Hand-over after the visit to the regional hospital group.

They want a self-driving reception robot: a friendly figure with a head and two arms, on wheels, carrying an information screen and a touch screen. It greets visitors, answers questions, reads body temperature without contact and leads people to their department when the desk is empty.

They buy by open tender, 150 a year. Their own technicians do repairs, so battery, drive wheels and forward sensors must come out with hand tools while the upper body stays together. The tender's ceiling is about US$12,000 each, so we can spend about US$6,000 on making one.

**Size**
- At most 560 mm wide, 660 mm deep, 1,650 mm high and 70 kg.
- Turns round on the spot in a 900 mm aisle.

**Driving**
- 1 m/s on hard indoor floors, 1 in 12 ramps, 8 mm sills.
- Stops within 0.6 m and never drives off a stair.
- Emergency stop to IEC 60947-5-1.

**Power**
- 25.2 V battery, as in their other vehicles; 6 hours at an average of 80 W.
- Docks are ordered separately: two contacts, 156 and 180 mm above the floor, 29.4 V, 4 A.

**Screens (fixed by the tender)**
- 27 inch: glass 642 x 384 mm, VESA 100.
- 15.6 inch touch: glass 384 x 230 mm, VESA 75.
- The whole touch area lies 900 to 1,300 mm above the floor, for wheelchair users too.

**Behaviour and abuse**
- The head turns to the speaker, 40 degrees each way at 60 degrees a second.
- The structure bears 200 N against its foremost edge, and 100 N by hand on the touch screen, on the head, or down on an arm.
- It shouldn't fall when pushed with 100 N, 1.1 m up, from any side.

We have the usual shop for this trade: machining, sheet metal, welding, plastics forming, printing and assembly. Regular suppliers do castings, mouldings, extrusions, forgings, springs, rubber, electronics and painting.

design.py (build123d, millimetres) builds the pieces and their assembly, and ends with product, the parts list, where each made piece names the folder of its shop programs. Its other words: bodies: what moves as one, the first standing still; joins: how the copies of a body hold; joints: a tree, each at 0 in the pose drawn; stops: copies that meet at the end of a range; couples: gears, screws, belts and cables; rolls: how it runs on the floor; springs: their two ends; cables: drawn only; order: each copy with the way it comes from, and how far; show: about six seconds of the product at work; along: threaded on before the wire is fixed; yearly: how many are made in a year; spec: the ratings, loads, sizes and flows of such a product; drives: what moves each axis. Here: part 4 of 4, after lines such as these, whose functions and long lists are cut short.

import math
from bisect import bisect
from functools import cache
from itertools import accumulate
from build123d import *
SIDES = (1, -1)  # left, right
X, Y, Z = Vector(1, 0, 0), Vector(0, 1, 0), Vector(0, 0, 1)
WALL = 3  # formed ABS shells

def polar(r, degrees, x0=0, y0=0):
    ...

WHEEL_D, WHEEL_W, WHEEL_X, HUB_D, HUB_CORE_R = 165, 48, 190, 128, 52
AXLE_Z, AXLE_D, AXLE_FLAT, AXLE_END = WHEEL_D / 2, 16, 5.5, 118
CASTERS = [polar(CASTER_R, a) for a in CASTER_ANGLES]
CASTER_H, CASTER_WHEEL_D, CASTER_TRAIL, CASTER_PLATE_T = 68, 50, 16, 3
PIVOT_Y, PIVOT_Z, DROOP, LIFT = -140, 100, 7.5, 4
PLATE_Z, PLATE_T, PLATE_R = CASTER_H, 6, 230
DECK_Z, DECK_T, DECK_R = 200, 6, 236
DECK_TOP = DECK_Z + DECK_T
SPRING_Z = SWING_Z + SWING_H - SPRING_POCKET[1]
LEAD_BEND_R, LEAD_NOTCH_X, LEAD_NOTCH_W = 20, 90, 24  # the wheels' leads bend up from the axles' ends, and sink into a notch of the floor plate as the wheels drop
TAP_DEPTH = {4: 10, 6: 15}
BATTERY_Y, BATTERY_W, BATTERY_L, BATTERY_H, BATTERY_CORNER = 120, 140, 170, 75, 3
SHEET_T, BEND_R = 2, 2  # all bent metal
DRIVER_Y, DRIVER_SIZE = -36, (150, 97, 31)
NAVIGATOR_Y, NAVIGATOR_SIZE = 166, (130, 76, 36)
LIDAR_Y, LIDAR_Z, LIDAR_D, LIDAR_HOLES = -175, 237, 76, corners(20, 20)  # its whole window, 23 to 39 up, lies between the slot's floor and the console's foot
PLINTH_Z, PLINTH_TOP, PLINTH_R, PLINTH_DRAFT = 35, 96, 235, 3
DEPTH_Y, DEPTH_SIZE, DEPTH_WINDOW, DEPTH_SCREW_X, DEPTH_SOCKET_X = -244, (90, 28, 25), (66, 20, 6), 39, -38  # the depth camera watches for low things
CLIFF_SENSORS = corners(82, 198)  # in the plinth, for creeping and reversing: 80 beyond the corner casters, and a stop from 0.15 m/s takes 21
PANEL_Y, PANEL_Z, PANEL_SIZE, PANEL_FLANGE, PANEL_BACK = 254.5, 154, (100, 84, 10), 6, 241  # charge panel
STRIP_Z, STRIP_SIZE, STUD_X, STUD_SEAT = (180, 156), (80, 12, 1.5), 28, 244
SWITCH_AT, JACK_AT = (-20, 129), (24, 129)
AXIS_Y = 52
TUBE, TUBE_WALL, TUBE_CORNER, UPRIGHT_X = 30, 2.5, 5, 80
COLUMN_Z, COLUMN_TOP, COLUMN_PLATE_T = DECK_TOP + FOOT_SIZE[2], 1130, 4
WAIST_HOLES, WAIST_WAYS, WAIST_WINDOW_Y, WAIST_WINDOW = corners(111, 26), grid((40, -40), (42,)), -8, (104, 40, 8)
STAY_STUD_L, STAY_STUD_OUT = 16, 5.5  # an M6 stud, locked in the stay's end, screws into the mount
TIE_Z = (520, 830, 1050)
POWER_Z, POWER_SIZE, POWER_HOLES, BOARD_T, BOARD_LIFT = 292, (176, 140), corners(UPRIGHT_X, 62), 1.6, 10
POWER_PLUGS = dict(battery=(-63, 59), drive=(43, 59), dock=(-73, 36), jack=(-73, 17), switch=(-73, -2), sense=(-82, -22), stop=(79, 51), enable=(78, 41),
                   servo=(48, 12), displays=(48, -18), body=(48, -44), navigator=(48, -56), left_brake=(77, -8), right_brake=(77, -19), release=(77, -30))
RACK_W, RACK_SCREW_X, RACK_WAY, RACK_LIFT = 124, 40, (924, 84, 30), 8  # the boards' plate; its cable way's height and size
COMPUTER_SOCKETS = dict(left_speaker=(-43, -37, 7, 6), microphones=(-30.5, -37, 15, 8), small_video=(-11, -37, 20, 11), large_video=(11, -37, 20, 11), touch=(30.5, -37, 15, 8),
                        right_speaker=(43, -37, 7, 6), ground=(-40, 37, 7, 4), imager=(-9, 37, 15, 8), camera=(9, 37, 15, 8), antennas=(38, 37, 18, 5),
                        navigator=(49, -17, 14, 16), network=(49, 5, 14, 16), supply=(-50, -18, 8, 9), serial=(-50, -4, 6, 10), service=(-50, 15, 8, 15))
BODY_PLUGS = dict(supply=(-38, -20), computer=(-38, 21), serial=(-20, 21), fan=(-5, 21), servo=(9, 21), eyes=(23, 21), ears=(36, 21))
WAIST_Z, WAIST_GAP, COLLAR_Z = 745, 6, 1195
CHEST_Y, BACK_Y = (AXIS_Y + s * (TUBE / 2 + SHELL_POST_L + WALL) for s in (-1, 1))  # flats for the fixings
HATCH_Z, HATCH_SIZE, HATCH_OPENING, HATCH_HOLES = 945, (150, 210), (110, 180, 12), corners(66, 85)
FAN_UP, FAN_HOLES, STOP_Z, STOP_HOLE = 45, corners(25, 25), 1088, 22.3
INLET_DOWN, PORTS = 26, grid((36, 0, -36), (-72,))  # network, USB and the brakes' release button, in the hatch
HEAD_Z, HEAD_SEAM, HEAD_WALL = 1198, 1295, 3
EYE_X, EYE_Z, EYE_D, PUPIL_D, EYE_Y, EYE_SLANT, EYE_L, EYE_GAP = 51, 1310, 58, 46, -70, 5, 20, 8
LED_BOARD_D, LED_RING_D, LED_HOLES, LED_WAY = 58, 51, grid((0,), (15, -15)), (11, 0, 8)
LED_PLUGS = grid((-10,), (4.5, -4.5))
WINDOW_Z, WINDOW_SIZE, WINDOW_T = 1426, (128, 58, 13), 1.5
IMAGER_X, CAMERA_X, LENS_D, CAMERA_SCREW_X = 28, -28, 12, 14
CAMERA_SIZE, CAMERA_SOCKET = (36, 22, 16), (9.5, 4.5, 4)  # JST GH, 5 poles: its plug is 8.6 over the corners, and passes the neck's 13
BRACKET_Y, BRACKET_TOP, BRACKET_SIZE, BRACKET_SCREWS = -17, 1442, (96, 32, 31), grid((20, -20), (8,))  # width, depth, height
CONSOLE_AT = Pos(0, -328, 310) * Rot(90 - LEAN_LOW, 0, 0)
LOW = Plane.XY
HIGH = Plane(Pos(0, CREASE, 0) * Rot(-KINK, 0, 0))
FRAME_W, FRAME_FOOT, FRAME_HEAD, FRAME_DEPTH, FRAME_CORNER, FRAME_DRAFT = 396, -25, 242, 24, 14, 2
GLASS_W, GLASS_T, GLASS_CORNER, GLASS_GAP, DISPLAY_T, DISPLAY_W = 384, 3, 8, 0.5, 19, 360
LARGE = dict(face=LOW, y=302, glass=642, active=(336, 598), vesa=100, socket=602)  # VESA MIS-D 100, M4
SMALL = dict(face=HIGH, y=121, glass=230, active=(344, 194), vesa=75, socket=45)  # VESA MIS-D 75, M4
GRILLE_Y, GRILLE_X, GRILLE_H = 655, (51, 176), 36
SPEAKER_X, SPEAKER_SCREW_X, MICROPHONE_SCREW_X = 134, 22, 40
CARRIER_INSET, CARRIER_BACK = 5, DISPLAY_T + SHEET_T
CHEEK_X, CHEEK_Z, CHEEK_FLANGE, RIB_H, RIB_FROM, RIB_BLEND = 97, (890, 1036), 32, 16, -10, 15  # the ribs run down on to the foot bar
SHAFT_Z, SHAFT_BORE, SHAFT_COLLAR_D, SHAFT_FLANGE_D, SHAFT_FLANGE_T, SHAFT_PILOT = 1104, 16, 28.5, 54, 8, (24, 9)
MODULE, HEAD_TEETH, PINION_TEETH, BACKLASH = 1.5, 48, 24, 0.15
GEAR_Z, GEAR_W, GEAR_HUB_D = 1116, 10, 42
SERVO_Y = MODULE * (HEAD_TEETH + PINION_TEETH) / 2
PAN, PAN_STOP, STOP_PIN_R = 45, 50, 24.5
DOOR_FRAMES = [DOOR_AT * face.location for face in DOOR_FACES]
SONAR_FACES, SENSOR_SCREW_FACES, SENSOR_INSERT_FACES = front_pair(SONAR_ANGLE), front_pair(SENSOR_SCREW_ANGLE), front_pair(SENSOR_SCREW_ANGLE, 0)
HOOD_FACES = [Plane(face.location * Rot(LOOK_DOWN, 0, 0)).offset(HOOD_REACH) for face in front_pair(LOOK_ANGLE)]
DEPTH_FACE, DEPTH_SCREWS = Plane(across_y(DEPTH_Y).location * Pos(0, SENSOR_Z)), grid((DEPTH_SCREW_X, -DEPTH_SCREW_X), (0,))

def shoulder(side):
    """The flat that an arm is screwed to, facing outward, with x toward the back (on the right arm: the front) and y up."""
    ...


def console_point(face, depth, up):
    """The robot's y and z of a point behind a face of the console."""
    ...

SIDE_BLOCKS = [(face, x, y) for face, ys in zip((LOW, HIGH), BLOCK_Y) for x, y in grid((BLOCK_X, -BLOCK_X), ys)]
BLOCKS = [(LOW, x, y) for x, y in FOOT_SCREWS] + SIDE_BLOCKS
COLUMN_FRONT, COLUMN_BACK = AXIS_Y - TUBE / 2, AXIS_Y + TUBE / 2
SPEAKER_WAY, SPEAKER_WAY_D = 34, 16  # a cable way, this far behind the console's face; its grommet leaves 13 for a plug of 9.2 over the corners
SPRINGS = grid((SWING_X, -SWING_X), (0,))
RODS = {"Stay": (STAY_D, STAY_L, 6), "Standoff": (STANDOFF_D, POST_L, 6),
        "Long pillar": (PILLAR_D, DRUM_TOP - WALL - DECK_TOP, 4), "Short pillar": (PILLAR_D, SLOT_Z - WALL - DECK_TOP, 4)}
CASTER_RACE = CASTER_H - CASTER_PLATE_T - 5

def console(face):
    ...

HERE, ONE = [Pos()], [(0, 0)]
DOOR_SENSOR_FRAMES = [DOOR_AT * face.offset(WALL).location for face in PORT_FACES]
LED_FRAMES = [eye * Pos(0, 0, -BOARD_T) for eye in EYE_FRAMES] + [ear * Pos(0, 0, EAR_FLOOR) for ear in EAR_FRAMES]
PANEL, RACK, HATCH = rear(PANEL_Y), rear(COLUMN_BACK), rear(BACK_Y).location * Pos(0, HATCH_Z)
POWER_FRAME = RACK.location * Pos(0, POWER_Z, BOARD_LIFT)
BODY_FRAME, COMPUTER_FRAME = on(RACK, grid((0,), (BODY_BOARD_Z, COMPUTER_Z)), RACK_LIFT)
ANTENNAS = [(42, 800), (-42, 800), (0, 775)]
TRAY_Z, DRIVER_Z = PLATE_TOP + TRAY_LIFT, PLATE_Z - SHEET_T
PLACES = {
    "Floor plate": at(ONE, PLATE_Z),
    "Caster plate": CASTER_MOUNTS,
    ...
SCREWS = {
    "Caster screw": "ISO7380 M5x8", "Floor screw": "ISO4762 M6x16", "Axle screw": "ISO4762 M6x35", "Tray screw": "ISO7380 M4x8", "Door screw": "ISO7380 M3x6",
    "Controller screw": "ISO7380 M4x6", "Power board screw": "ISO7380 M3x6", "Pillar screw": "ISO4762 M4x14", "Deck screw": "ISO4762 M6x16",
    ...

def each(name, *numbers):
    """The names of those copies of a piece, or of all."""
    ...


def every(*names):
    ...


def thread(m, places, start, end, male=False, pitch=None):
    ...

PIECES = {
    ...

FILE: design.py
    **{name: {"bought": title} for name, title in {
        **SCREWS, "Dowel": "ISO2338 6x12", "Stop pin": "ISO2338 6x16", "Hanger": "ISO2338 6x50", "Strip stud": "STUD M3x16", "Strip nut": "ISO4032 M3",
        "Charge socket": "JACK 5.5x2.1", "Socket nut": "ISO4035 M8x1", "Bearing outer ring": "BEARING 6805", "Bearing inner ring": "BEARING 6805",
        "Set screw": "ISO4026 M6x8", "Rack standoff": "STANDOFF M3x8", "Cheek nut": "CLINCH M6", "Column nut": "CLINCH M6", "Arm insert": "INSERT M4x4", "Ear insert": "INSERT M3x3",
        "Door insert": "INSERT M3x3", "Sensor insert": "INSERT M3x3", "Cowl nut": "CLINCH M4", "Tray nut": "CLINCH M4", "Fan nut": "ISO10511 M4", "Stay screw": "ISO4026 M6x8",
        "Stay stud": f"ISO4026 M6x{STAY_STUD_L}"}.items()},
}

# Threads that the machines cut
for name, (d, length, m) in RODS.items():
    PIECES[name]["threads"] = thread(m, ONE, 0, TAP_DEPTH[m]) + thread(m, ONE, length, length - TAP_DEPTH[m])

WHEELS = (("left", 1, 1), ("right", 2, -1))  # name, copy, side
CASTER_NUMBERS = range(1, len(CASTERS) + 1)
BODIES = {
    "frame": [],
    "swing axle": every("Cross shaft", "Swing arm", "Axle cap", "Axle screw", "Hub stator") + each("Buffer", 3, 4),
    **{f"{name} wheel": [f"Hub rotor-{k}", f"Tyre-{k}"] for name, k, _ in WHEELS},
    **{f"caster {k} {part}": [f"Caster {part}-{k}"] for k in CASTER_NUMBERS for part in ("fork", "wheel")},
    "head": every("Neck shaft", "Neck bushing", "Bearing inner ring", "Bearing spacer", "Head gear", "Stop pin", "Set screw", "Head bottom", "Head plate", "Head screw", "Head top", "Thermal imager", "Face camera",
                  "Camera screw", "Camera bracket", "Bracket screw", "Pod window", "Ear insert", "Ear rim", "LED ring", "Ear screw", "Ear lens", "Visor", "Eye ring", "Pupil", "Eye screw"),
    "pinion": every("Pinion", "Servo horn", "Pinion screw"),
}


def joint(name, kind, parent, body, point, axis, **words):
    return {"name": name, "type": kind, "on": parent, "moves": body, "at": list(point), "axis": list(axis), **words}


JOINTS = [
    joint("suspension", "hinge", "frame", "swing axle", (0, PIVOT_Y, PIVOT_Z), X, range=[-DROOP, LIFT]),
    *(joint(f"{name} wheel", "hinge", "swing axle", f"{name} wheel", (side * WHEEL_X, 0, AXLE_Z), X) for name, _, side in WHEELS),
    *(joint(f"caster {k} swivel", "hinge", "frame", f"caster {k} fork", (x, y, CASTER_RACE), Z) for k, (x, y) in enumerate(CASTERS, 1)),
    *(joint(f"caster {k} wheel", "hinge", f"caster {k} fork", f"caster {k} wheel", (x, y + CASTER_TRAIL, CASTER_WHEEL_D / 2), X) for k, (x, y) in enumerate(CASTERS, 1)),
    joint("head pan", "hinge", "frame", "head", (0, AXIS_Y, HEAD_Z), Z, range=[-PAN, PAN]),
    joint("pinion", "hinge", "frame", "pinion", (0, AXIS_Y + SERVO_Y, GEAR_Z), Z),
]


def joined(kind, these, those):
    """Joins each of these to the one, or in turn to each, of those."""
    return [[copy, those[k * len(those) // len(these)], kind] for k, copy in enumerate(these)]


CONSOLE_BLOCKS, HATCH_BLOCKS = each("Fixing block")[:len(BLOCKS)], each("Fixing block")[len(BLOCKS):]
JOINS = [
    # MIG fillet welds on the column, TIG stitches on the carrier
    *([upright, copy, "weld"] for upright in each("Upright") for copy in every("Column foot", "Tie", "Waist plate", "Neck plate")),
    *joined("weld", every("Left cheek", "Right cheek", "Foot bar", "Hand peg"), each("Carrier")),
    *joined("weld", every("Stay socket", "Left cheek", "Right cheek"), each("Foot bar")),
    *joined("press", each("Pivot bush"), each("Pivot block")),
    *joined("press", every("Dowel", "Column nut"), each("Deck")),
    *joined("press", each("Hanger"), each("Upright")),
    *joined("press", each("Tray nut"), each("Battery tray")),
    *joined("press", each("Cable bushing"), ["Column foot-1", "Waist plate-1", "Waist plate-1"]),
    *joined("press", each("Neck bushing"), each("Neck shaft")),
    *joined("press", each("Cheek bushing"), every("Left cheek", "Right cheek")),
    *joined("press", each("Strip stud"), each("Charge strip") * 2),
    *joined("press", each("Bearing inner ring"), each("Neck shaft")),
    *joined("press", each("Stop pin"), each("Head gear")),
    *joined("press", each("Rack standoff"), each("Rack plate")),
    *joined("press", each("Cheek nut"), every("Left cheek", "Right cheek")),
    *joined("press", each("Cowl nut"), every("Left cheek", "Right cheek")),
    # The knurled inserts are melted in
    *joined("press", every("Door insert", "Sensor insert"), each("Drum")),
    *joined("press", each("Arm insert"), every("Left arm", "Right arm")),
    *joined("press", each("Ear insert"), every("Head top", "Head bottom") * 2),
    *joined("snap", each("Sonar"), every("Sensor panel", "Door")),
    *joined("snap", each("Floor sensor"), each("Sensor panel")),
    *joined("snap", each("Dock receiver"), each("Door")),
    *joined("snap", each("Cliff sensor"), each("Plinth")),
    *joined("snap", each("Main switch"), each("Charge panel")),
    *joined("glue", each("Buffer"), each("Floor plate") * 2 + each("Swing arm")),
    *joined("glue", each("Clamp pad"), each("Battery clamp")),
    *joined("glue", every("Slot liner", "Charge panel"), every("Drum", "Door")),
    *joined("glue", each("Battery pad"), each("Battery tray")),
    *joined("glue", each("Inlay tape"), every("Left arm", "Right arm")),
    *joined("glue", each("Arm inlay"), each("Inlay tape")),
    *joined("glue", CONSOLE_BLOCKS + each("Grille"), each("Console frame")),
    *joined("glue", HATCH_BLOCKS + each("Antenna"), each("Torso back")),
    *joined("glue", each("Pod window"), each("Head top")),
    *joined("glue", each("Pupil"), each("Eye ring")),
    *joined("glue", each("Eye ring"), each("Visor")),
    # Ear lenses and visor sit on thin tape; a suction cup lifts them to open the head
    *joined("glue", each("Ear lens"), each("Ear rim")),
    *joined("glue", each("Visor") * 2, every("Head top", "Head bottom")),
]


def put(names, way=None, travel=30, path=None):
    names = each(names) if isinstance(names, str) and names in PLACES else [names] if isinstance(names, str) else names
    return {"put": names, **({"path": [list(move) for move in path]} if path else {"from": list(way), "travel": travel} if way else {})}


def group(name, *steps):
    return {"group": name, "steps": list(steps)}


def one_by_one(name, faces):
    """Puts the first copies of a piece, each square to its face."""
    return [put(each(name, k), face.z_dir) for k, face in enumerate(faces, 1)]


LOW_WAY, HIGH_WAY = (Plane(console(face)).z_dir for face in (LOW, HIGH))
LOW_BLOCKS, LOW_SCREWS = (sum(face is LOW for face, _, _ in blocks) for blocks in (BLOCKS, SIDE_BLOCKS))
ORDER = [
    put("Floor plate"),
    *(put([f"Caster {part}-{k}" for part in ("plate", "fork", "wheel")], -Z) for k in CASTER_NUMBERS),
    put("Caster screw", -Z, 70), put("Standoff", Z), put("Floor screw", -Z), put(each("Buffer", 1, 2), Z),
    *(group(f"{name} pivot", put(each("Pivot block", k)), put(each("Pivot bush", k), side * X)) for name, k, side in WHEELS),
    group("axle", put("Cross shaft"), *(put(f"@{name} pivot", side * X, 60) for name, _, side in WHEELS), put("Swing arm", Z), put(each("Axle cap", 3, 4), -Z),
          put(each("Axle screw", 5, 6, 7, 8), -Z, 50), put(each("Buffer", 3, 4), Z)),
    put("@axle", Z, 60), put("Pivot screw", Z, 50), put("Spring", Z), put("Counterweight", Z, 140), put("Weight screw", Z),
    group("tray", put("Battery tray"), put("Tray nut", -Y)), put("Battery spacer", Z), put("@tray", Z), put("Tray screw", Z, 50), put("Battery pad", Z, 50),
    group("deck", put("Deck"), put(every("Column nut", "Spring guide"), -Z), put(each("Deck screw", 1, 2), Z), put(every("Dowel", "Long pillar", "Short pillar"), Z),
          put("Pillar screw", -Z)), put("@deck", Z, 80), put(each("Deck screw")[len(SPRINGS):], Z),
    group("lidar", put("Lidar shelf"), put("Lidar", Z), put("Lidar screw", -Z, 40)), put("@lidar", Z), put("Navigator", Z), put("Unit screw", Z),
    group("column", put("Column foot"), put("Upright", Z), put("Tie", Y, 40), put("Waist plate", Y, 60), put("Neck plate", Z), put("Hanger", Y, 55),
          put("Stay bolt", Y, 50), put("Stay mount", -Y)),
    put("@column", Z), put("Column bolt", Z), put("Cable bushing", Z, 20), put("Board spacer", Y), put("Power board", Y, 20), put("Power board screw", Y),
    # From below, and so changed with only the plinth off. They are wired while the base is still open.
    *(step for _, k, _ in WHEELS for step in (
        put([f"Hub stator-{k}", f"Hub rotor-{k}", f"Tyre-{k}"], -Z, 170), put(each("Axle cap", k), -Z), put(each("Axle screw", 2 * k - 1, 2 * k), -Z, 50))),
    put("Motor controller", -Z, 40), put("Controller screw", -Z), put("Plinth spacer", -Z),
    group("plinth", put("Plinth"), put("Cliff sensor", -Z)), put("@plinth", -Z, 100), put("Plinth screw", -Z),
    group("drum", put("Drum"), put("Slot liner", -Z, 230), *(put(each("Door insert", k), Plane(frame).z_dir) for k, frame in enumerate(DOOR_FRAMES, 1)),
          *one_by_one("Sensor insert", SENSOR_INSERT_FACES)),
    *(group(f"{name} stay", put(each("Stay", k)), put(each("Stay stud", k), Y)) for name, k, _ in WHEELS),
    put("@drum", Z, 1060), put("Drum screw", Z, 50), put("@left stay", -Y, 300), put("@right stay", -Y, 300), put("Skirt", Z, 790), put("Waist screw", Z),
    # From the front, and so changed with nothing else off
    group("sensors", put("Sensor panel"), put("Depth camera", Y), put("Depth screw", -Y), *one_by_one("Sonar", SONAR_FACES), *one_by_one("Floor sensor", HOOD_FACES)),
    put("@sensors", -Y, 50), *one_by_one("Sensor screw", SENSOR_SCREW_FACES),
    # Through the door
    put("Battery", Y, 230),
    group("clamp", put("Battery clamp"), put("Clamp pad", -Y)), put("@clamp", Y, 100), put("Clamp screw", Y, 60),
    *(group(f"strip {k}", put(each("Charge strip", k)), put(each("Strip stud", k, k + 2), Y)) for k in (1, 2)),
    group("panel", put("Charge panel"), put("@strip 1", Y), put("@strip 2", Y), put("Strip nut", -Y), put(every("Main switch", "Charge socket"), Y), put("Socket nut", -Y)),
    group("door", put("Door"), put("@panel", -Y), *(put(copy, Plane(frame).z_dir) for copy, frame in zip(each("Sonar", 3, 4) + each("Dock receiver"), DOOR_SENSOR_FRAMES))),
    put("@door", Y, 40), *(put(each("Door screw", k), Plane(frame).z_dir) for k, frame in enumerate(DOOR_FRAMES, 1)),
    put(every("Servo", "Servo horn"), Z), put("Servo screw", -Z),
    # The shaft stands on its flange, and a tube on each inner ring presses the bearings home: no force goes through the balls
    group("neck", put("Neck shaft"), put("Neck housing", -Z, 80), put(["Bearing outer ring-2", "Bearing inner ring-2"], -Z, 80), put(every("Bearing spacer", "Bearing sleeve"), -Z, 70),
          put(["Bearing outer ring-1", "Bearing inner ring-1"], -Z, 40), put(each("Neck bushing", 1), -Z), put(each("Neck bushing", 2), Z)),
    put("@neck", Z, 40), put("Housing screw", Z, 70),
    group("gear", put("Head gear"), put("Stop pin", Z)), put("@gear", path=[-32 * Z, -100 * Y]), put("Set screw", -Y), put("Pinion", -Z, 20), put("Pinion screw", -Z),
    group("rack", put("Rack plate"), put("Rack standoff", -Y), put(every("Computer", "Body board"), Y), put("Board screw", Y)), put("@rack", Y), put("Rack screw", Y),
    put(each("Shell post", 1, 2, 3, 4), -Y), put(each("Shell post", 5, 6, 7, 8), Y),
    *(group(f"{name} arm", put(f"{name.title()} arm"), put(each("Inlay tape", k), side * X), put(each("Arm inlay", k), side * X),
            put(each("Arm insert", 2 * k - 1, 2 * k), -shoulder(side).z_dir)) for name, k, side in WHEELS),
    group("chest", put("Torso front"), *(step for name, k, side in WHEELS for step in (
        put(f"@{name} arm", shoulder(side).z_dir), put(each("Arm screw", 2 * k - 1, 2 * k), -shoulder(side).z_dir)))),
    put("@chest", -Y, 200), put(each("Torso screw", 1, 2, 3, 4), -Y),
    group("frame", put("Console frame"), put(each("Grille") + CONSOLE_BLOCKS[:LOW_BLOCKS], -LOW_WAY), put(CONSOLE_BLOCKS[LOW_BLOCKS:], -HIGH_WAY)),
    group("console", put("Carrier"), put("Foot bar", -LOW_WAY), put(every("Left cheek", "Right cheek"), -LOW_WAY), put(every("Stay socket", "Hand peg"), Y), put("Cheek nut", -Y),
          put(each("Cowl nut", 1, 2) + each("Cheek bushing", 1), -X), put(each("Cowl nut", 3, 4) + each("Cheek bushing", 2), X),
          put(every("Speaker", "Microphone array"), LOW_WAY), put("Audio screw", -LOW_WAY), put("@frame", LOW_WAY, 40), put("Foot screw", -LOW_WAY),
          put(every("Large display", "Large screen"), LOW_WAY), put(each("Display screw", 1, 2, 3, 4), -LOW_WAY),
          put(every("Small display", "Small screen"), HIGH_WAY), put(each("Display screw", 5, 6, 7, 8), -HIGH_WAY),
          put("Console back", path=[-5 * LOW_WAY, 300 * Y]), put(each("Console screw")[:LOW_SCREWS], -LOW_WAY), put(each("Console screw")[LOW_SCREWS:], -HIGH_WAY),
          put("Cowl", Y, 220), put(each("Cowl screw", 1, 2), X), put(each("Cowl screw", 3, 4), -X)),
    put("@console", -Y, 300), put("Console bolt", Y, 50), put("Stay screw", -Z),
    group("back", put("Torso back"), put(HATCH_BLOCKS + each("Antenna"), -Y), put("Stop button", Y, 50), put("Stop button nut", -Y, 50)),
    put("@back", Y, 120), put(each("Torso screw", 5, 6, 7, 8), Y),
    group("hatch", put("Hatch"), put("Fan", -Y), put("Fan screw", Y), put("Fan nut", -Y), put(every("Network socket", "USB socket", "Release button"), Y),
          put(every("Network socket nut", "USB socket nut", "Release button nut"), -Y)), put("@hatch", Y), put("Hatch screw", Y),
    group("chin", put("Head bottom"), put(each("Ear insert", 2), X), put(each("Ear insert", 4), -X)),
    put(each("Head plate", 1), Z), put("@chin", Z), put(each("Head plate", 2), Z, 100), put("Head screw", Z),
    group("cameras", put("Camera bracket"), put(every("Thermal imager", "Face camera"), Y, 50), put("Camera screw", -Y)),
    group("crown", put("Head top"), put(each("Ear insert", 1), X), put(each("Ear insert", 3), -X),
          put("@cameras", path=[-1 * Z, 6 * Y, -160 * Z]), put("Bracket screw", -Z, 160), put("Pod window", -Y)),
    put("@crown", Z),
    *(step for _, k, side in WHEELS for step in (put(each("Ear rim", k), side * X), put(each("LED ring", k + 2), side * X),
                                                 put(each("Ear screw", 2 * k - 1, 2 * k), side * X), put(each("Ear lens", k), side * X))),
    group("face", put("Visor"), put("Eye ring", -Y), put("Pupil", Y), put(each("LED ring", 1, 2), Y), put("Eye screw", Y)), put("@face", -Y, 50),
]


def cable(d, *points, finish="black rubber", body="frame"):
    """A cable along points; a body's name among them hands the following points to that body."""
    way = []
    for point in points:
        if isinstance(point, str):
            body = point
        else:
            way.append((body, Vector(point)))
    heading = lambda k: sum(((b[1] - a[1]).normalized() for a, b in zip(way[max(k - 1, 0):k + 1], way[max(k - 1, 0) + 1:k + 2])), Vector()).normalized()
    return {"d": d, "finish": finish, "through": [[name, list(p), list(heading(k))] for k, (name, p) in enumerate(way)]}


def local(frame, *points):
    return [(frame * Pos(*p)).position for p in points]


def plug(frame, place, rise, height=BOARD_T):
    """The end of a cable that comes down on a board's socket."""
    return local(frame, (*place, height + rise), (*place, height))


def power(name, rise=30):
    return plug(POWER_FRAME, POWER_PLUGS[name], rise)


def body_plug(name, rise=16):
    return plug(BODY_FRAME, BODY_PLUGS[name], rise)


def computer(name, rise=14, along=0):
    x, y, *_ = COMPUTER_SOCKETS[name]
    return plug(COMPUTER_FRAME, (x + along, y), rise, BOARD_T + 9)


def navigator(x, row=-1, rise=24):
    """A socket in the navigator's front (-1) or rear (1) row."""
    return plug(Pos(0, NAVIGATOR_Y, DECK_TOP), (x, 30 * row), rise, NAVIGATOR_SIZE[2])


def controller(x, y, rise=20):
    return plug(Pos(0, DRIVER_Y, DRIVER_Z), (x, y), rise, DRIVER_SIZE[2])


def cliff_plug(x, y):
    """A lead's end in the socket row under the controller, coming from ahead (y < 0) or from behind."""
    return [(x, DRIVER_Y + y, DRIVER_Z - 22), (x, DRIVER_Y, DRIVER_Z - 14), (x, DRIVER_Y, DRIVER_Z - 6)]


def slack(x, y, z, reach, rise=5, way=1):
    """One turn of spare lead, to one side, so that its unit comes out far enough to be unplugged. way: the lead runs backward (1) or forward (-1)."""
    turn = [polar(1, 90 * k) for k in range(5)]
    return [(x + reach * (1 - u), y + way * abs(reach) * v, z + rise * k / 4) for k, (u, v) in enumerate(turn)]


def out_of_axle(side, y):
    """The start of a wheel's lead: out of the hollow axle, and a quarter turn up."""
    bend = [polar(LEAD_BEND_R, a, AXLE_END - 3, AXLE_Z + LEAD_BEND_R) for a in (260, 240, 220, 200, 180)]
    return [(side * x, y, z) for x, z in ((AXLE_END, AXLE_Z), *bend)]


def up_to_deck(x, y):
    """Up past the battery, and through the deck."""
    return [(x, 18, DECK_Z - 40), (x, 32, DECK_Z - 16), (x, AXIS_Y + y, COLUMN_Z)]


def through_deck(x, y):
    """And on, over the top of the power board."""
    top = POWER_Z + POWER_SIZE[1] / 2
    return [*up_to_deck(x, y), (x, AXIS_Y + y + 4, top - 8), (x, COLUMN_BACK + 8, top + 24)]


def round_column(side, x, z):
    return [(side * x, -30, z), (side * x, 96, z + 14)]


def up_column(side, x, y):
    tied = [(side * (UPRIGHT_X - TUBE / 2 - 8) + x, COLUMN_BACK + 13 + y, z) for z in (440, TIE_Z[0] - 30, TIE_Z[0] + 30, 620)]
    return tied + [(side * WAIST_WAYS[0][0] + x, AXIS_Y + WAIST_WAYS[0][1] + y, z) for z in (WAIST_Z - 30, WAIST_Z + 20)]


def to_console(x, dz):
    return [(x, y, RACK_WAY[0] + dz) for y in (COLUMN_BACK + 22, COLUMN_BACK, CHEST_Y - 40)]


def display_plug(display, x):
    return local(console(display["face"]), (x, display["socket"], -62), (x, display["socket"], -DISPLAY_T - 7))


def through_neck(x, y):
    return [(x, AXIS_Y + 34 + y, TIE_Z[2] + 26), (x, AXIS_Y + 8 + y, SHAFT_Z - 16), (x, AXIS_Y + y, SHAFT_Z), "head", (x, AXIS_Y + y, HEAD_Z + 8), (x, AXIS_Y + y, HEAD_Z + 30)]


def led_plug(k, socket):
    y = LED_PLUGS[socket][1]
    return local(LED_FRAMES[k], (LED_WAY[0], y / 3, -22), (LED_WAY[0], y / 3, 1), (LED_WAY[0] - 6, y * 0.7, 7.5), (LED_PLUGS[socket][0] + 5, y, 7), (*LED_PLUGS[socket], BOARD_T))


def sensor_back(name, k=0, reach=10):
    """The start of a lead, on the back of a snap-in sensor."""
    return local(PLACES[name][k], (0, 0, -20), (0, 0, -20 - reach))


def hatch_back(k):
    """The end of a lead behind the hatch, with its plug's length."""
    return local(HATCH, (*PORTS[k], WALL - 52), (*PORTS[k], WALL - 26))


def hatch_slack(x, y, depth, reach, way=1):
    """A turn of spare lead, flat behind the hatch and away from the fan. way: the lead runs up (1) or down (-1)."""
    return local(HATCH, *slack(x, y, -depth, reach, way=way))


RED, BLUE = "red rubber", "blue rubber"
# Rails
#   25.2 V, 30 A: battery, 4 mm2 lead, power board J1, fuse F1.
#   25.2 V drives, 12.5 A rated, 30 A peak: F1, relays K3 and K1 in series, J2, motor controller. Each hub motor's phases, Hall sensors and encoder share one lead to the controller.
#     R10 first charges the controller's capacitors, from behind main switch and stop button. The supervisor U4 closes the relays on less than 3 V, and only if the point
#     between them is dead while both are open: else a contact has welded, and it keeps the other open, holds the enable low and tells the navigator on J12.
#     The controller ramps at 0.5 m/s2, stops at 1.2 m/s2, and reverses at 0.15 m/s. It feeds and reads the two floor sensors and the four cliff sensors, and stops on them by itself;
#     while a floor sensor sees no floor it allows 0.15 m/s at most. It also stops when a wheel lags its command, as in a bump; within 1 m of anything that it sees, the navigator asks for 0.3 m/s at most.
#     Standing on a level floor, it holds each wheel with only 1.2 Nm, so that a shove rolls the robot away.
#   25.2 V switched, 4 A: F1, 7.5 A fuse F2, main switch on J4. It feeds U2, U3 and the stop button on J5.
#   25.2 V brakes, 0.25 A: F2, resettable fuse F6, relay K2, J13 and J14, the hubs' brakes. K2 lifts them only while the controller's ready output on J9 says that it holds the wheels.
#     The button on the hatch, J15, lifts them while it is held, to push the robot.
#   Stop: the button opens the controller's enable on J9, so that it brakes. A second later U4 drops both relays; if it fails, C10 and C11 run down within two.
#     Then wheels and neck are without power and the brakes are on. The controller comes back disabled, until the stop is acknowledged on the touch screen.
#   The three converters give 5 A, and limit at 5.75 A or more; with 0.95 A of ripple their switches peak at 3.6 A.
#   12 V neck, 2.7 A at stall: K1, fuse F4, U1, J6, the servo's supply socket. Its bus comes from the body board, at 5 V.
#   12 V displays, 2.7 A: U2, J7, large display, and on to the small one.
#   12 V logic, 3.1 A: U3; J10 to the navigator; J8 to the body board's 3 A fuse, and from there to computer, fan and the LED rings (a transistor and a 0.25 A resettable fuse for each lead).
#     The body board's controller runs on 3.3 V, as the computer's serial line does.
#     Its plugs: JST VH for the supply, Micro-Fit 3.0 for the computer's 12 V, JST PH for the servo's bus, JST XH of three poles for the serial line and of two for fan, eyes and ears.
#   5 V: the navigator's ports feed lidar, depth camera, sonars and dock receiver; the computer's feed imager, camera, microphones and the touch panel. The computer's amplifier drives the speakers.
#     Each head camera's lead goes up through the neck by its small plug, and ends in the camera's socket.
#   Ground: a green lead bonds the console's carrier to the computer.
#   29.4 V charge, 4 A: strips, J3, fuse F3, diode D2, battery; or socket, J11, fuse F5, diode D8, battery. Each input has its own diode, so the idle one stays dead.
#     J12 tells the navigator which is live, and a charger in the socket pulls the controller's enable low through Q1.
CABLES = [
    cable(7, (42, BATTERY_Y + BATTERY_L / 2, 156), (42, 221, 168), (44, 227, 204), (50, 205, 284), (60, 150, 342), *power("battery", 34), finish=RED),
    cable(6, *controller(16, -40, 26)[::-1], (10, -26, 138), *through_deck(4, -4), (-30, 114, 378), *power("drive", 26), finish=RED),
    *(cable(5.5, *out_of_axle(side, -1.1), "frame", (side * 94, -2, 138), (side * 86, -6, 154), (side * 72, -14, 160), (side * 58, -22, 154), (side * 51, -26, 138), *controller(side * 50, 10),
            body="swing axle") for side in SIDES),
    *(cable(2.2, *out_of_axle(side, 2.8), "frame", (side * 88, 8, 134), (side * 50, 12, 142), *through_deck(side * 13, 2),
            (-56, 122, 366), (-76 + 3 * side, 118, 304), *power(f"{name}_brake", 20), body="swing axle", finish=RED) for name, _, side in WHEELS),
    *(cable(2.5, *sensor_back("Cliff sensor", k, 3), (0.98 * x, 0.98 * y, PLATE_Z - 5), (0.94 * x, 0.94 * y, PLATE_Z - 3), (0.62 * x, 0.7 * y, PLATE_Z - 16),
            *slack(0.3 * x, 0.5 * y, PLINTH_Z + 8, math.copysign(18, x), way=-math.copysign(1, y)), *cliff_plug(math.copysign(10 + y / 40, x), math.copysign(14, y))) for k, (x, y) in enumerate(CLIFF_SENSORS)),
    *(cable(2.5, *sensor_back("Floor sensor", k, 6), (side * 58, -200, 236), *slack(side * 62, -172, DECK_TOP + 10, side * 16), (side * 44, -100, DECK_TOP + 6), (side * 10, 0, DECK_TOP + 24),
            (side * 7, AXIS_Y - 16, DECK_TOP + 24), *up_to_deck(side * 7, -11)[::-1], (-14 + 6 * side, -30, 138), *controller(-24 + 5 * side, -40, 24)) for k, side in enumerate(SIDES)),
    # Each lead to the rear door has a turn to spare, so that the door comes away far enough to reach the plugs.
    *(cable(3, (STUD_X, STUD_SEAT - 4.5, z), (STUD_X - 4 - 5 * k, 228, z + 5), (22 - 5 * k, 222, 210), (26 - 6 * k, 212, 306 - 10 * k), *slack(26 - 6 * k, 176, 330 - 10 * k, -26, way=-1),
            *plug(POWER_FRAME, (POWER_PLUGS["dock"][0], POWER_PLUGS["dock"][1] + 2 - 4 * k), 30), finish=(RED, "black rubber")[k]) for k, z in enumerate(STRIP_Z)),
    cable(3, (JACK_AT[0], PANEL_Y - 13, JACK_AT[1]), (JACK_AT[0] - 6, 224, 138), (8, 222, 210), (14, 212, 286), *slack(14, 176, 310, -26, way=-1), *power("jack", 36)),
    cable(4, (SWITCH_AT[0], PANEL_Y - 17, SWITCH_AT[1]), (SWITCH_AT[0] + 2, 222, 138), (-6, 222, 210), (-8, 212, 274), *slack(-4, 176, 298, -26, 6, -1), (40, 140, 296), *power("switch")),
    cable(4, *power("navigator", 16)[::-1], (-42, 112, 250), (-38, 122, 270), *navigator(-34)),
    cable(2.5, *power("sense", 16)[::-1], (76, 108, 262), (44, 112, 262), (0, 120, 278), *navigator(-14)),
    cable(3.5, *controller(-6, 40)[::-1], *through_deck(-4, -6), (-16, 122, 364), *navigator(-24), finish=BLUE),
    cable(3, *controller(8, 40)[::-1], *through_deck(-10, -3), (-60, 116, 378), *power("enable", 24)),
    cable(4, (0, LIDAR_Y, LIDAR_Z), (0, LIDAR_Y + 3, LIDAR_Z - 12), (4, LIDAR_Y + 24, DECK_TOP + 12), (50, -100, DECK_TOP + 16), *round_column(1, 104, 232), (70, 124, 268), *navigator(33)),
    cable(4, *local(DEPTH_FACE.location, *((DEPTH_SOCKET_X, 0, -DEPTH_SIZE[2] - reach) for reach in (0, 18))), (-44, -170, 226), *slack(-46, -112, DECK_TOP + 14, 18), (-70, -66, 230),
          *round_column(-1, 104, 232), (-60, 118, 282), (0, 126, 284), *navigator(17)),
    *(cable(3, *sensor_back("Sonar", k), *slack(side * 102, -164, DECK_TOP + 14, side * 18), *round_column(side, 109, 230), (side * 74, 128, 268), *navigator(side * 45)) for k, side in enumerate(SIDES)),
    cable(3, *sensor_back("Sonar", 2, 2), (-60, 212, 236), (-63, 206, 250), *slack(-76, 180, 268, -20, way=-1), (-71, 167, 274), (-59, 162, 276), (-47, 172, 278), *navigator(-44, 1)),
    cable(3, *sensor_back("Sonar", 3, 2), (60, 212, 236), (60, 206, 250), *slack(60, 180, 268, 20, way=-1), (36, 158, 276), (-14, 180, 280), *navigator(-22, 1)),
    cable(2.5, *sensor_back("Dock receiver", 0, 3), (0, 218, 238), (0, 204, 253), *slack(0, 176, 256, 20, way=-1), (-16, 160, 266), (-32, 176, 276), *navigator(-33, 1)),
    cable(5, *navigator(0)[::-1], (-10, 132, 340), *up_column(-1, 0, 0), (-62, 104, 850), (-64, 112, 930), *computer("navigator", 24), finish=BLUE),
    cable(3, *power("release", 34)[::-1], (-60, 128, 352), *up_column(1, -8, -4), *hatch_slack(-34, -140, 64, 22), (35, 100, 845), *hatch_back(2)),
    cable(4, *power("body", 34)[::-1], (-10, 126, 318), *up_column(1, 0, -8), (38, 104, 825), *body_plug("supply"), finish=RED),
    cable(4, *power("stop")[::-1], (-20, 122, 404), *up_column(1, 8, 4), (64, 116, 900), (50, 112, 1050), (14, 94, STOP_Z - 6), (0, 100, STOP_Z), (0, BACK_Y - 40, STOP_Z)),
    cable(4.5, *power("displays")[::-1], (-10, 120, 332), *up_column(1, -6, 6), (30, 114, 870), (28, 110, 912), *to_console(28, -6), *display_plug(LARGE, 28), finish=RED),
    cable(3.5, *power("servo", 26)[::-1], (-4, 116, 356), *up_column(1, 6, -4), (68, 108, 900), (62, 120, 1060), (58, 134, 1122), (58, 124, 1140), (48, AXIS_Y + SERVO_Y - 5, 1144),
          (32.5, AXIS_Y + SERVO_Y - 6, 1144), finish=RED),
    cable(3, *display_plug(LARGE, 14)[::-1], (16, -128, 950), *display_plug(SMALL, 20), finish=RED),
    cable(3, *body_plug("computer")[::-1], (46, 110, 930), *computer("supply"), finish=RED),
    cable(3, *body_plug("serial")[::-1], (30, 114, 930), (44, 114, 970), *computer("serial")),
    cable(2.5, *body_plug("fan")[::-1], (8, 122, 898), *hatch_slack(-10, -25, 18, 22), (10, BACK_Y - 8, HATCH_Z + FAN_UP - 30)),
    cable(3, *body_plug("servo")[::-1], (0, 124, 940), (44, 126, 1060), (50, 134, 1122), (52, 128, 1148), (46, AXIS_Y + SERVO_Y + 2, 1152), (32.5, AXIS_Y + SERVO_Y, 1152)),
    cable(4.5, *computer("large_video", 16)[::-1], (-12, 112, 934), *to_console(-14, -6), *display_plug(LARGE, -22)),
    cable(4.5, *computer("small_video", 16)[::-1], (11, 112, 936), *to_console(8, 0), *display_plug(SMALL, -2)),
    cable(3, *computer("touch", 12)[::-1], (-28, 106, 938), *to_console(-24, 5), *display_plug(SMALL, -24)),
    cable(3, *computer("microphones")[::-1], (26, 110, 938), *to_console(18, 6), *local(CONSOLE_AT, (0, GRILLE_Y, -50), (0, GRILLE_Y, -DISPLAY_T))),

    *(cable(2.2, *computer(f"{name}_speaker", 10)[::-1], (side * 40, 102, 940), *to_console(side * 35, 8),
            *local(CONSOLE_AT, (side * 70, GRILLE_Y, -44), (side * 90, GRILLE_Y, -SPEAKER_WAY), (side * (SPEAKER_X - 12), GRILLE_Y, -SPEAKER_WAY),
                   (side * (SPEAKER_X - 2), GRILLE_Y, -26), (side * SPEAKER_X, GRILLE_Y, -DISPLAY_T))) for name, _, side in WHEELS),
    cable(3.5, *computer("network", 26)[::-1], *hatch_slack(52, 5, 24, 20, -1), (-48, 102, 900), *hatch_back(0), finish=BLUE),
    cable(3.5, *computer("service", 24)[::-1], *hatch_slack(-52, 5, 24, -20, -1), (16, 104, 904), *hatch_back(1), finish=BLUE),
    cable(1.6, *computer("ground", 10)[::-1], (34, 106, 1005), (26, 108, 950), *to_console(26, 9), *local(CONSOLE_AT, (MICROPHONE_SCREW_X, GRILLE_Y, -44), (MICROPHONE_SCREW_X, GRILLE_Y, -CARRIER_BACK - 1)),
          finish="green rubber"),
    *(cable(1.2, *computer("antennas", 8, 6 - 6 * k)[::-1], (-56 + 3 * k, 112, 1000), (-54 + 3 * k, 128, 850), (x, BACK_Y - 16, z + 8), (x, BACK_Y - WALL - 1, z)) for k, (x, z) in enumerate(ANTENNAS)),
    *(cable(3, *computer(name)[::-1], (side * 6, 104, 1052), *through_neck(side * 3, -2.5), *slack(side * 14, 48, 1290, side * 22, 30), (x, 40, 1370), (x, 28, 1410), (x, 15, WINDOW_Z - 1),
            (x, BRACKET_Y + SHEET_T + CAMERA_SIZE[2] + CAMERA_SOCKET[2], WINDOW_Z))
      for name, side, x in zip(("imager", "camera"), SIDES, (IMAGER_X, CAMERA_X))),
    cable(2.5, *body_plug("eyes")[::-1], (-16, 120, 950), (-12, 112, 1050), *through_neck(2.5, 3), (40, 0, 1295), *led_plug(0, 0)),
    cable(2.5, *body_plug("ears")[::-1], (-28, 122, 950), (-18, 112, 1050), *through_neck(-2.5, 3), (40, 60, 1285), *led_plug(2, 0)),
    cable(2.5, *led_plug(0, 1)[::-1], (0, -16, EYE_Z), *led_plug(1, 0), body="head"),
    cable(2.5, *led_plug(2, 1)[::-1], (0, 76, HEAD_SEAM), *led_plug(3, 0), body="head"),
]

GEARING = HEAD_TEETH / PINION_TEETH

product = {
    "name": "Reception consultation kiosk robot",
    "yearly": 150,  # an estimate: it is built to order, in batches
    "pieces": PIECES,
    "bodies": BODIES,
    "joins": JOINS,
    "joints": JOINTS,
    "stops": [{"joint": "suspension", "at": -DROOP, "between": ["Swing arm-1", "Buffer-1"]}, {"joint": "suspension", "at": LIFT, "between": ["Buffer-3", "Spring guide-1"]}],
    "springs": [{"copy": f"Spring-{k}", "from": ["frame", [x, y, DECK_Z]], "to": ["swing axle", [x, y, SPRING_Z]]} for k, (x, y) in enumerate(SPRINGS, 1)],
    "couples": [{"follows": "pinion", "drive": "head pan", "ratio": -GEARING, "between": ["Pinion-1", "Head gear-1"]}],
    "drives": [*({"joint": f"{name} wheel", "by": [f"Hub stator-{k}", f"Hub rotor-{k}"], "rated": 5, "peak": 12, "speed": 695, "brake": True} for name, k, _ in WHEELS),
               {"joint": "head pan", "by": ["Servo-1", "Servo horn-1"], "rated": 1.8, "peak": 5.2, "speed": 60}],
    "rolls": {"along": [0, -1, 0], "wheels": [*([f"{name} wheel", f"Tyre-{k}"] for name, k, _ in WHEELS), *([f"caster {k} wheel", f"Caster wheel-{k}"] for k in CASTER_NUMBERS)]},
    "cables": CABLES,
    "order": ORDER,
    "show": [{"move": {"roll": 400}, "seconds": 2}, {"light": True, "seconds": 0.5}, {"move": {"head pan": 40}, "seconds": 0.8},
             {"move": {"head pan": -40}, "seconds": 1.4}, {"move": {"head pan": 0}, "seconds": 0.8}, {"move": {"roll": 0}, "seconds": 2}],
    "spec": {"size": [500, None, 1466], "grams": 56000, "volts": 25.2, "watts": 80, "run_hours": 6,
             # What the structure must bear: the drives pushing the console's foot against something, and a visitor's hand
             "loads": [{"on": "Console frame-1", "newtons": 200, "way": list(Y), "at": [CHEEK_X, *console_point(LOW, 0, FRAME_FOOT + 4)]},
                       *({"on": copy, "newtons": 100, "way": list(way)} for copy, way in (("Left arm-1", -Z), ("Small display-1", Y), ("Head top-1", Y)))]},
}
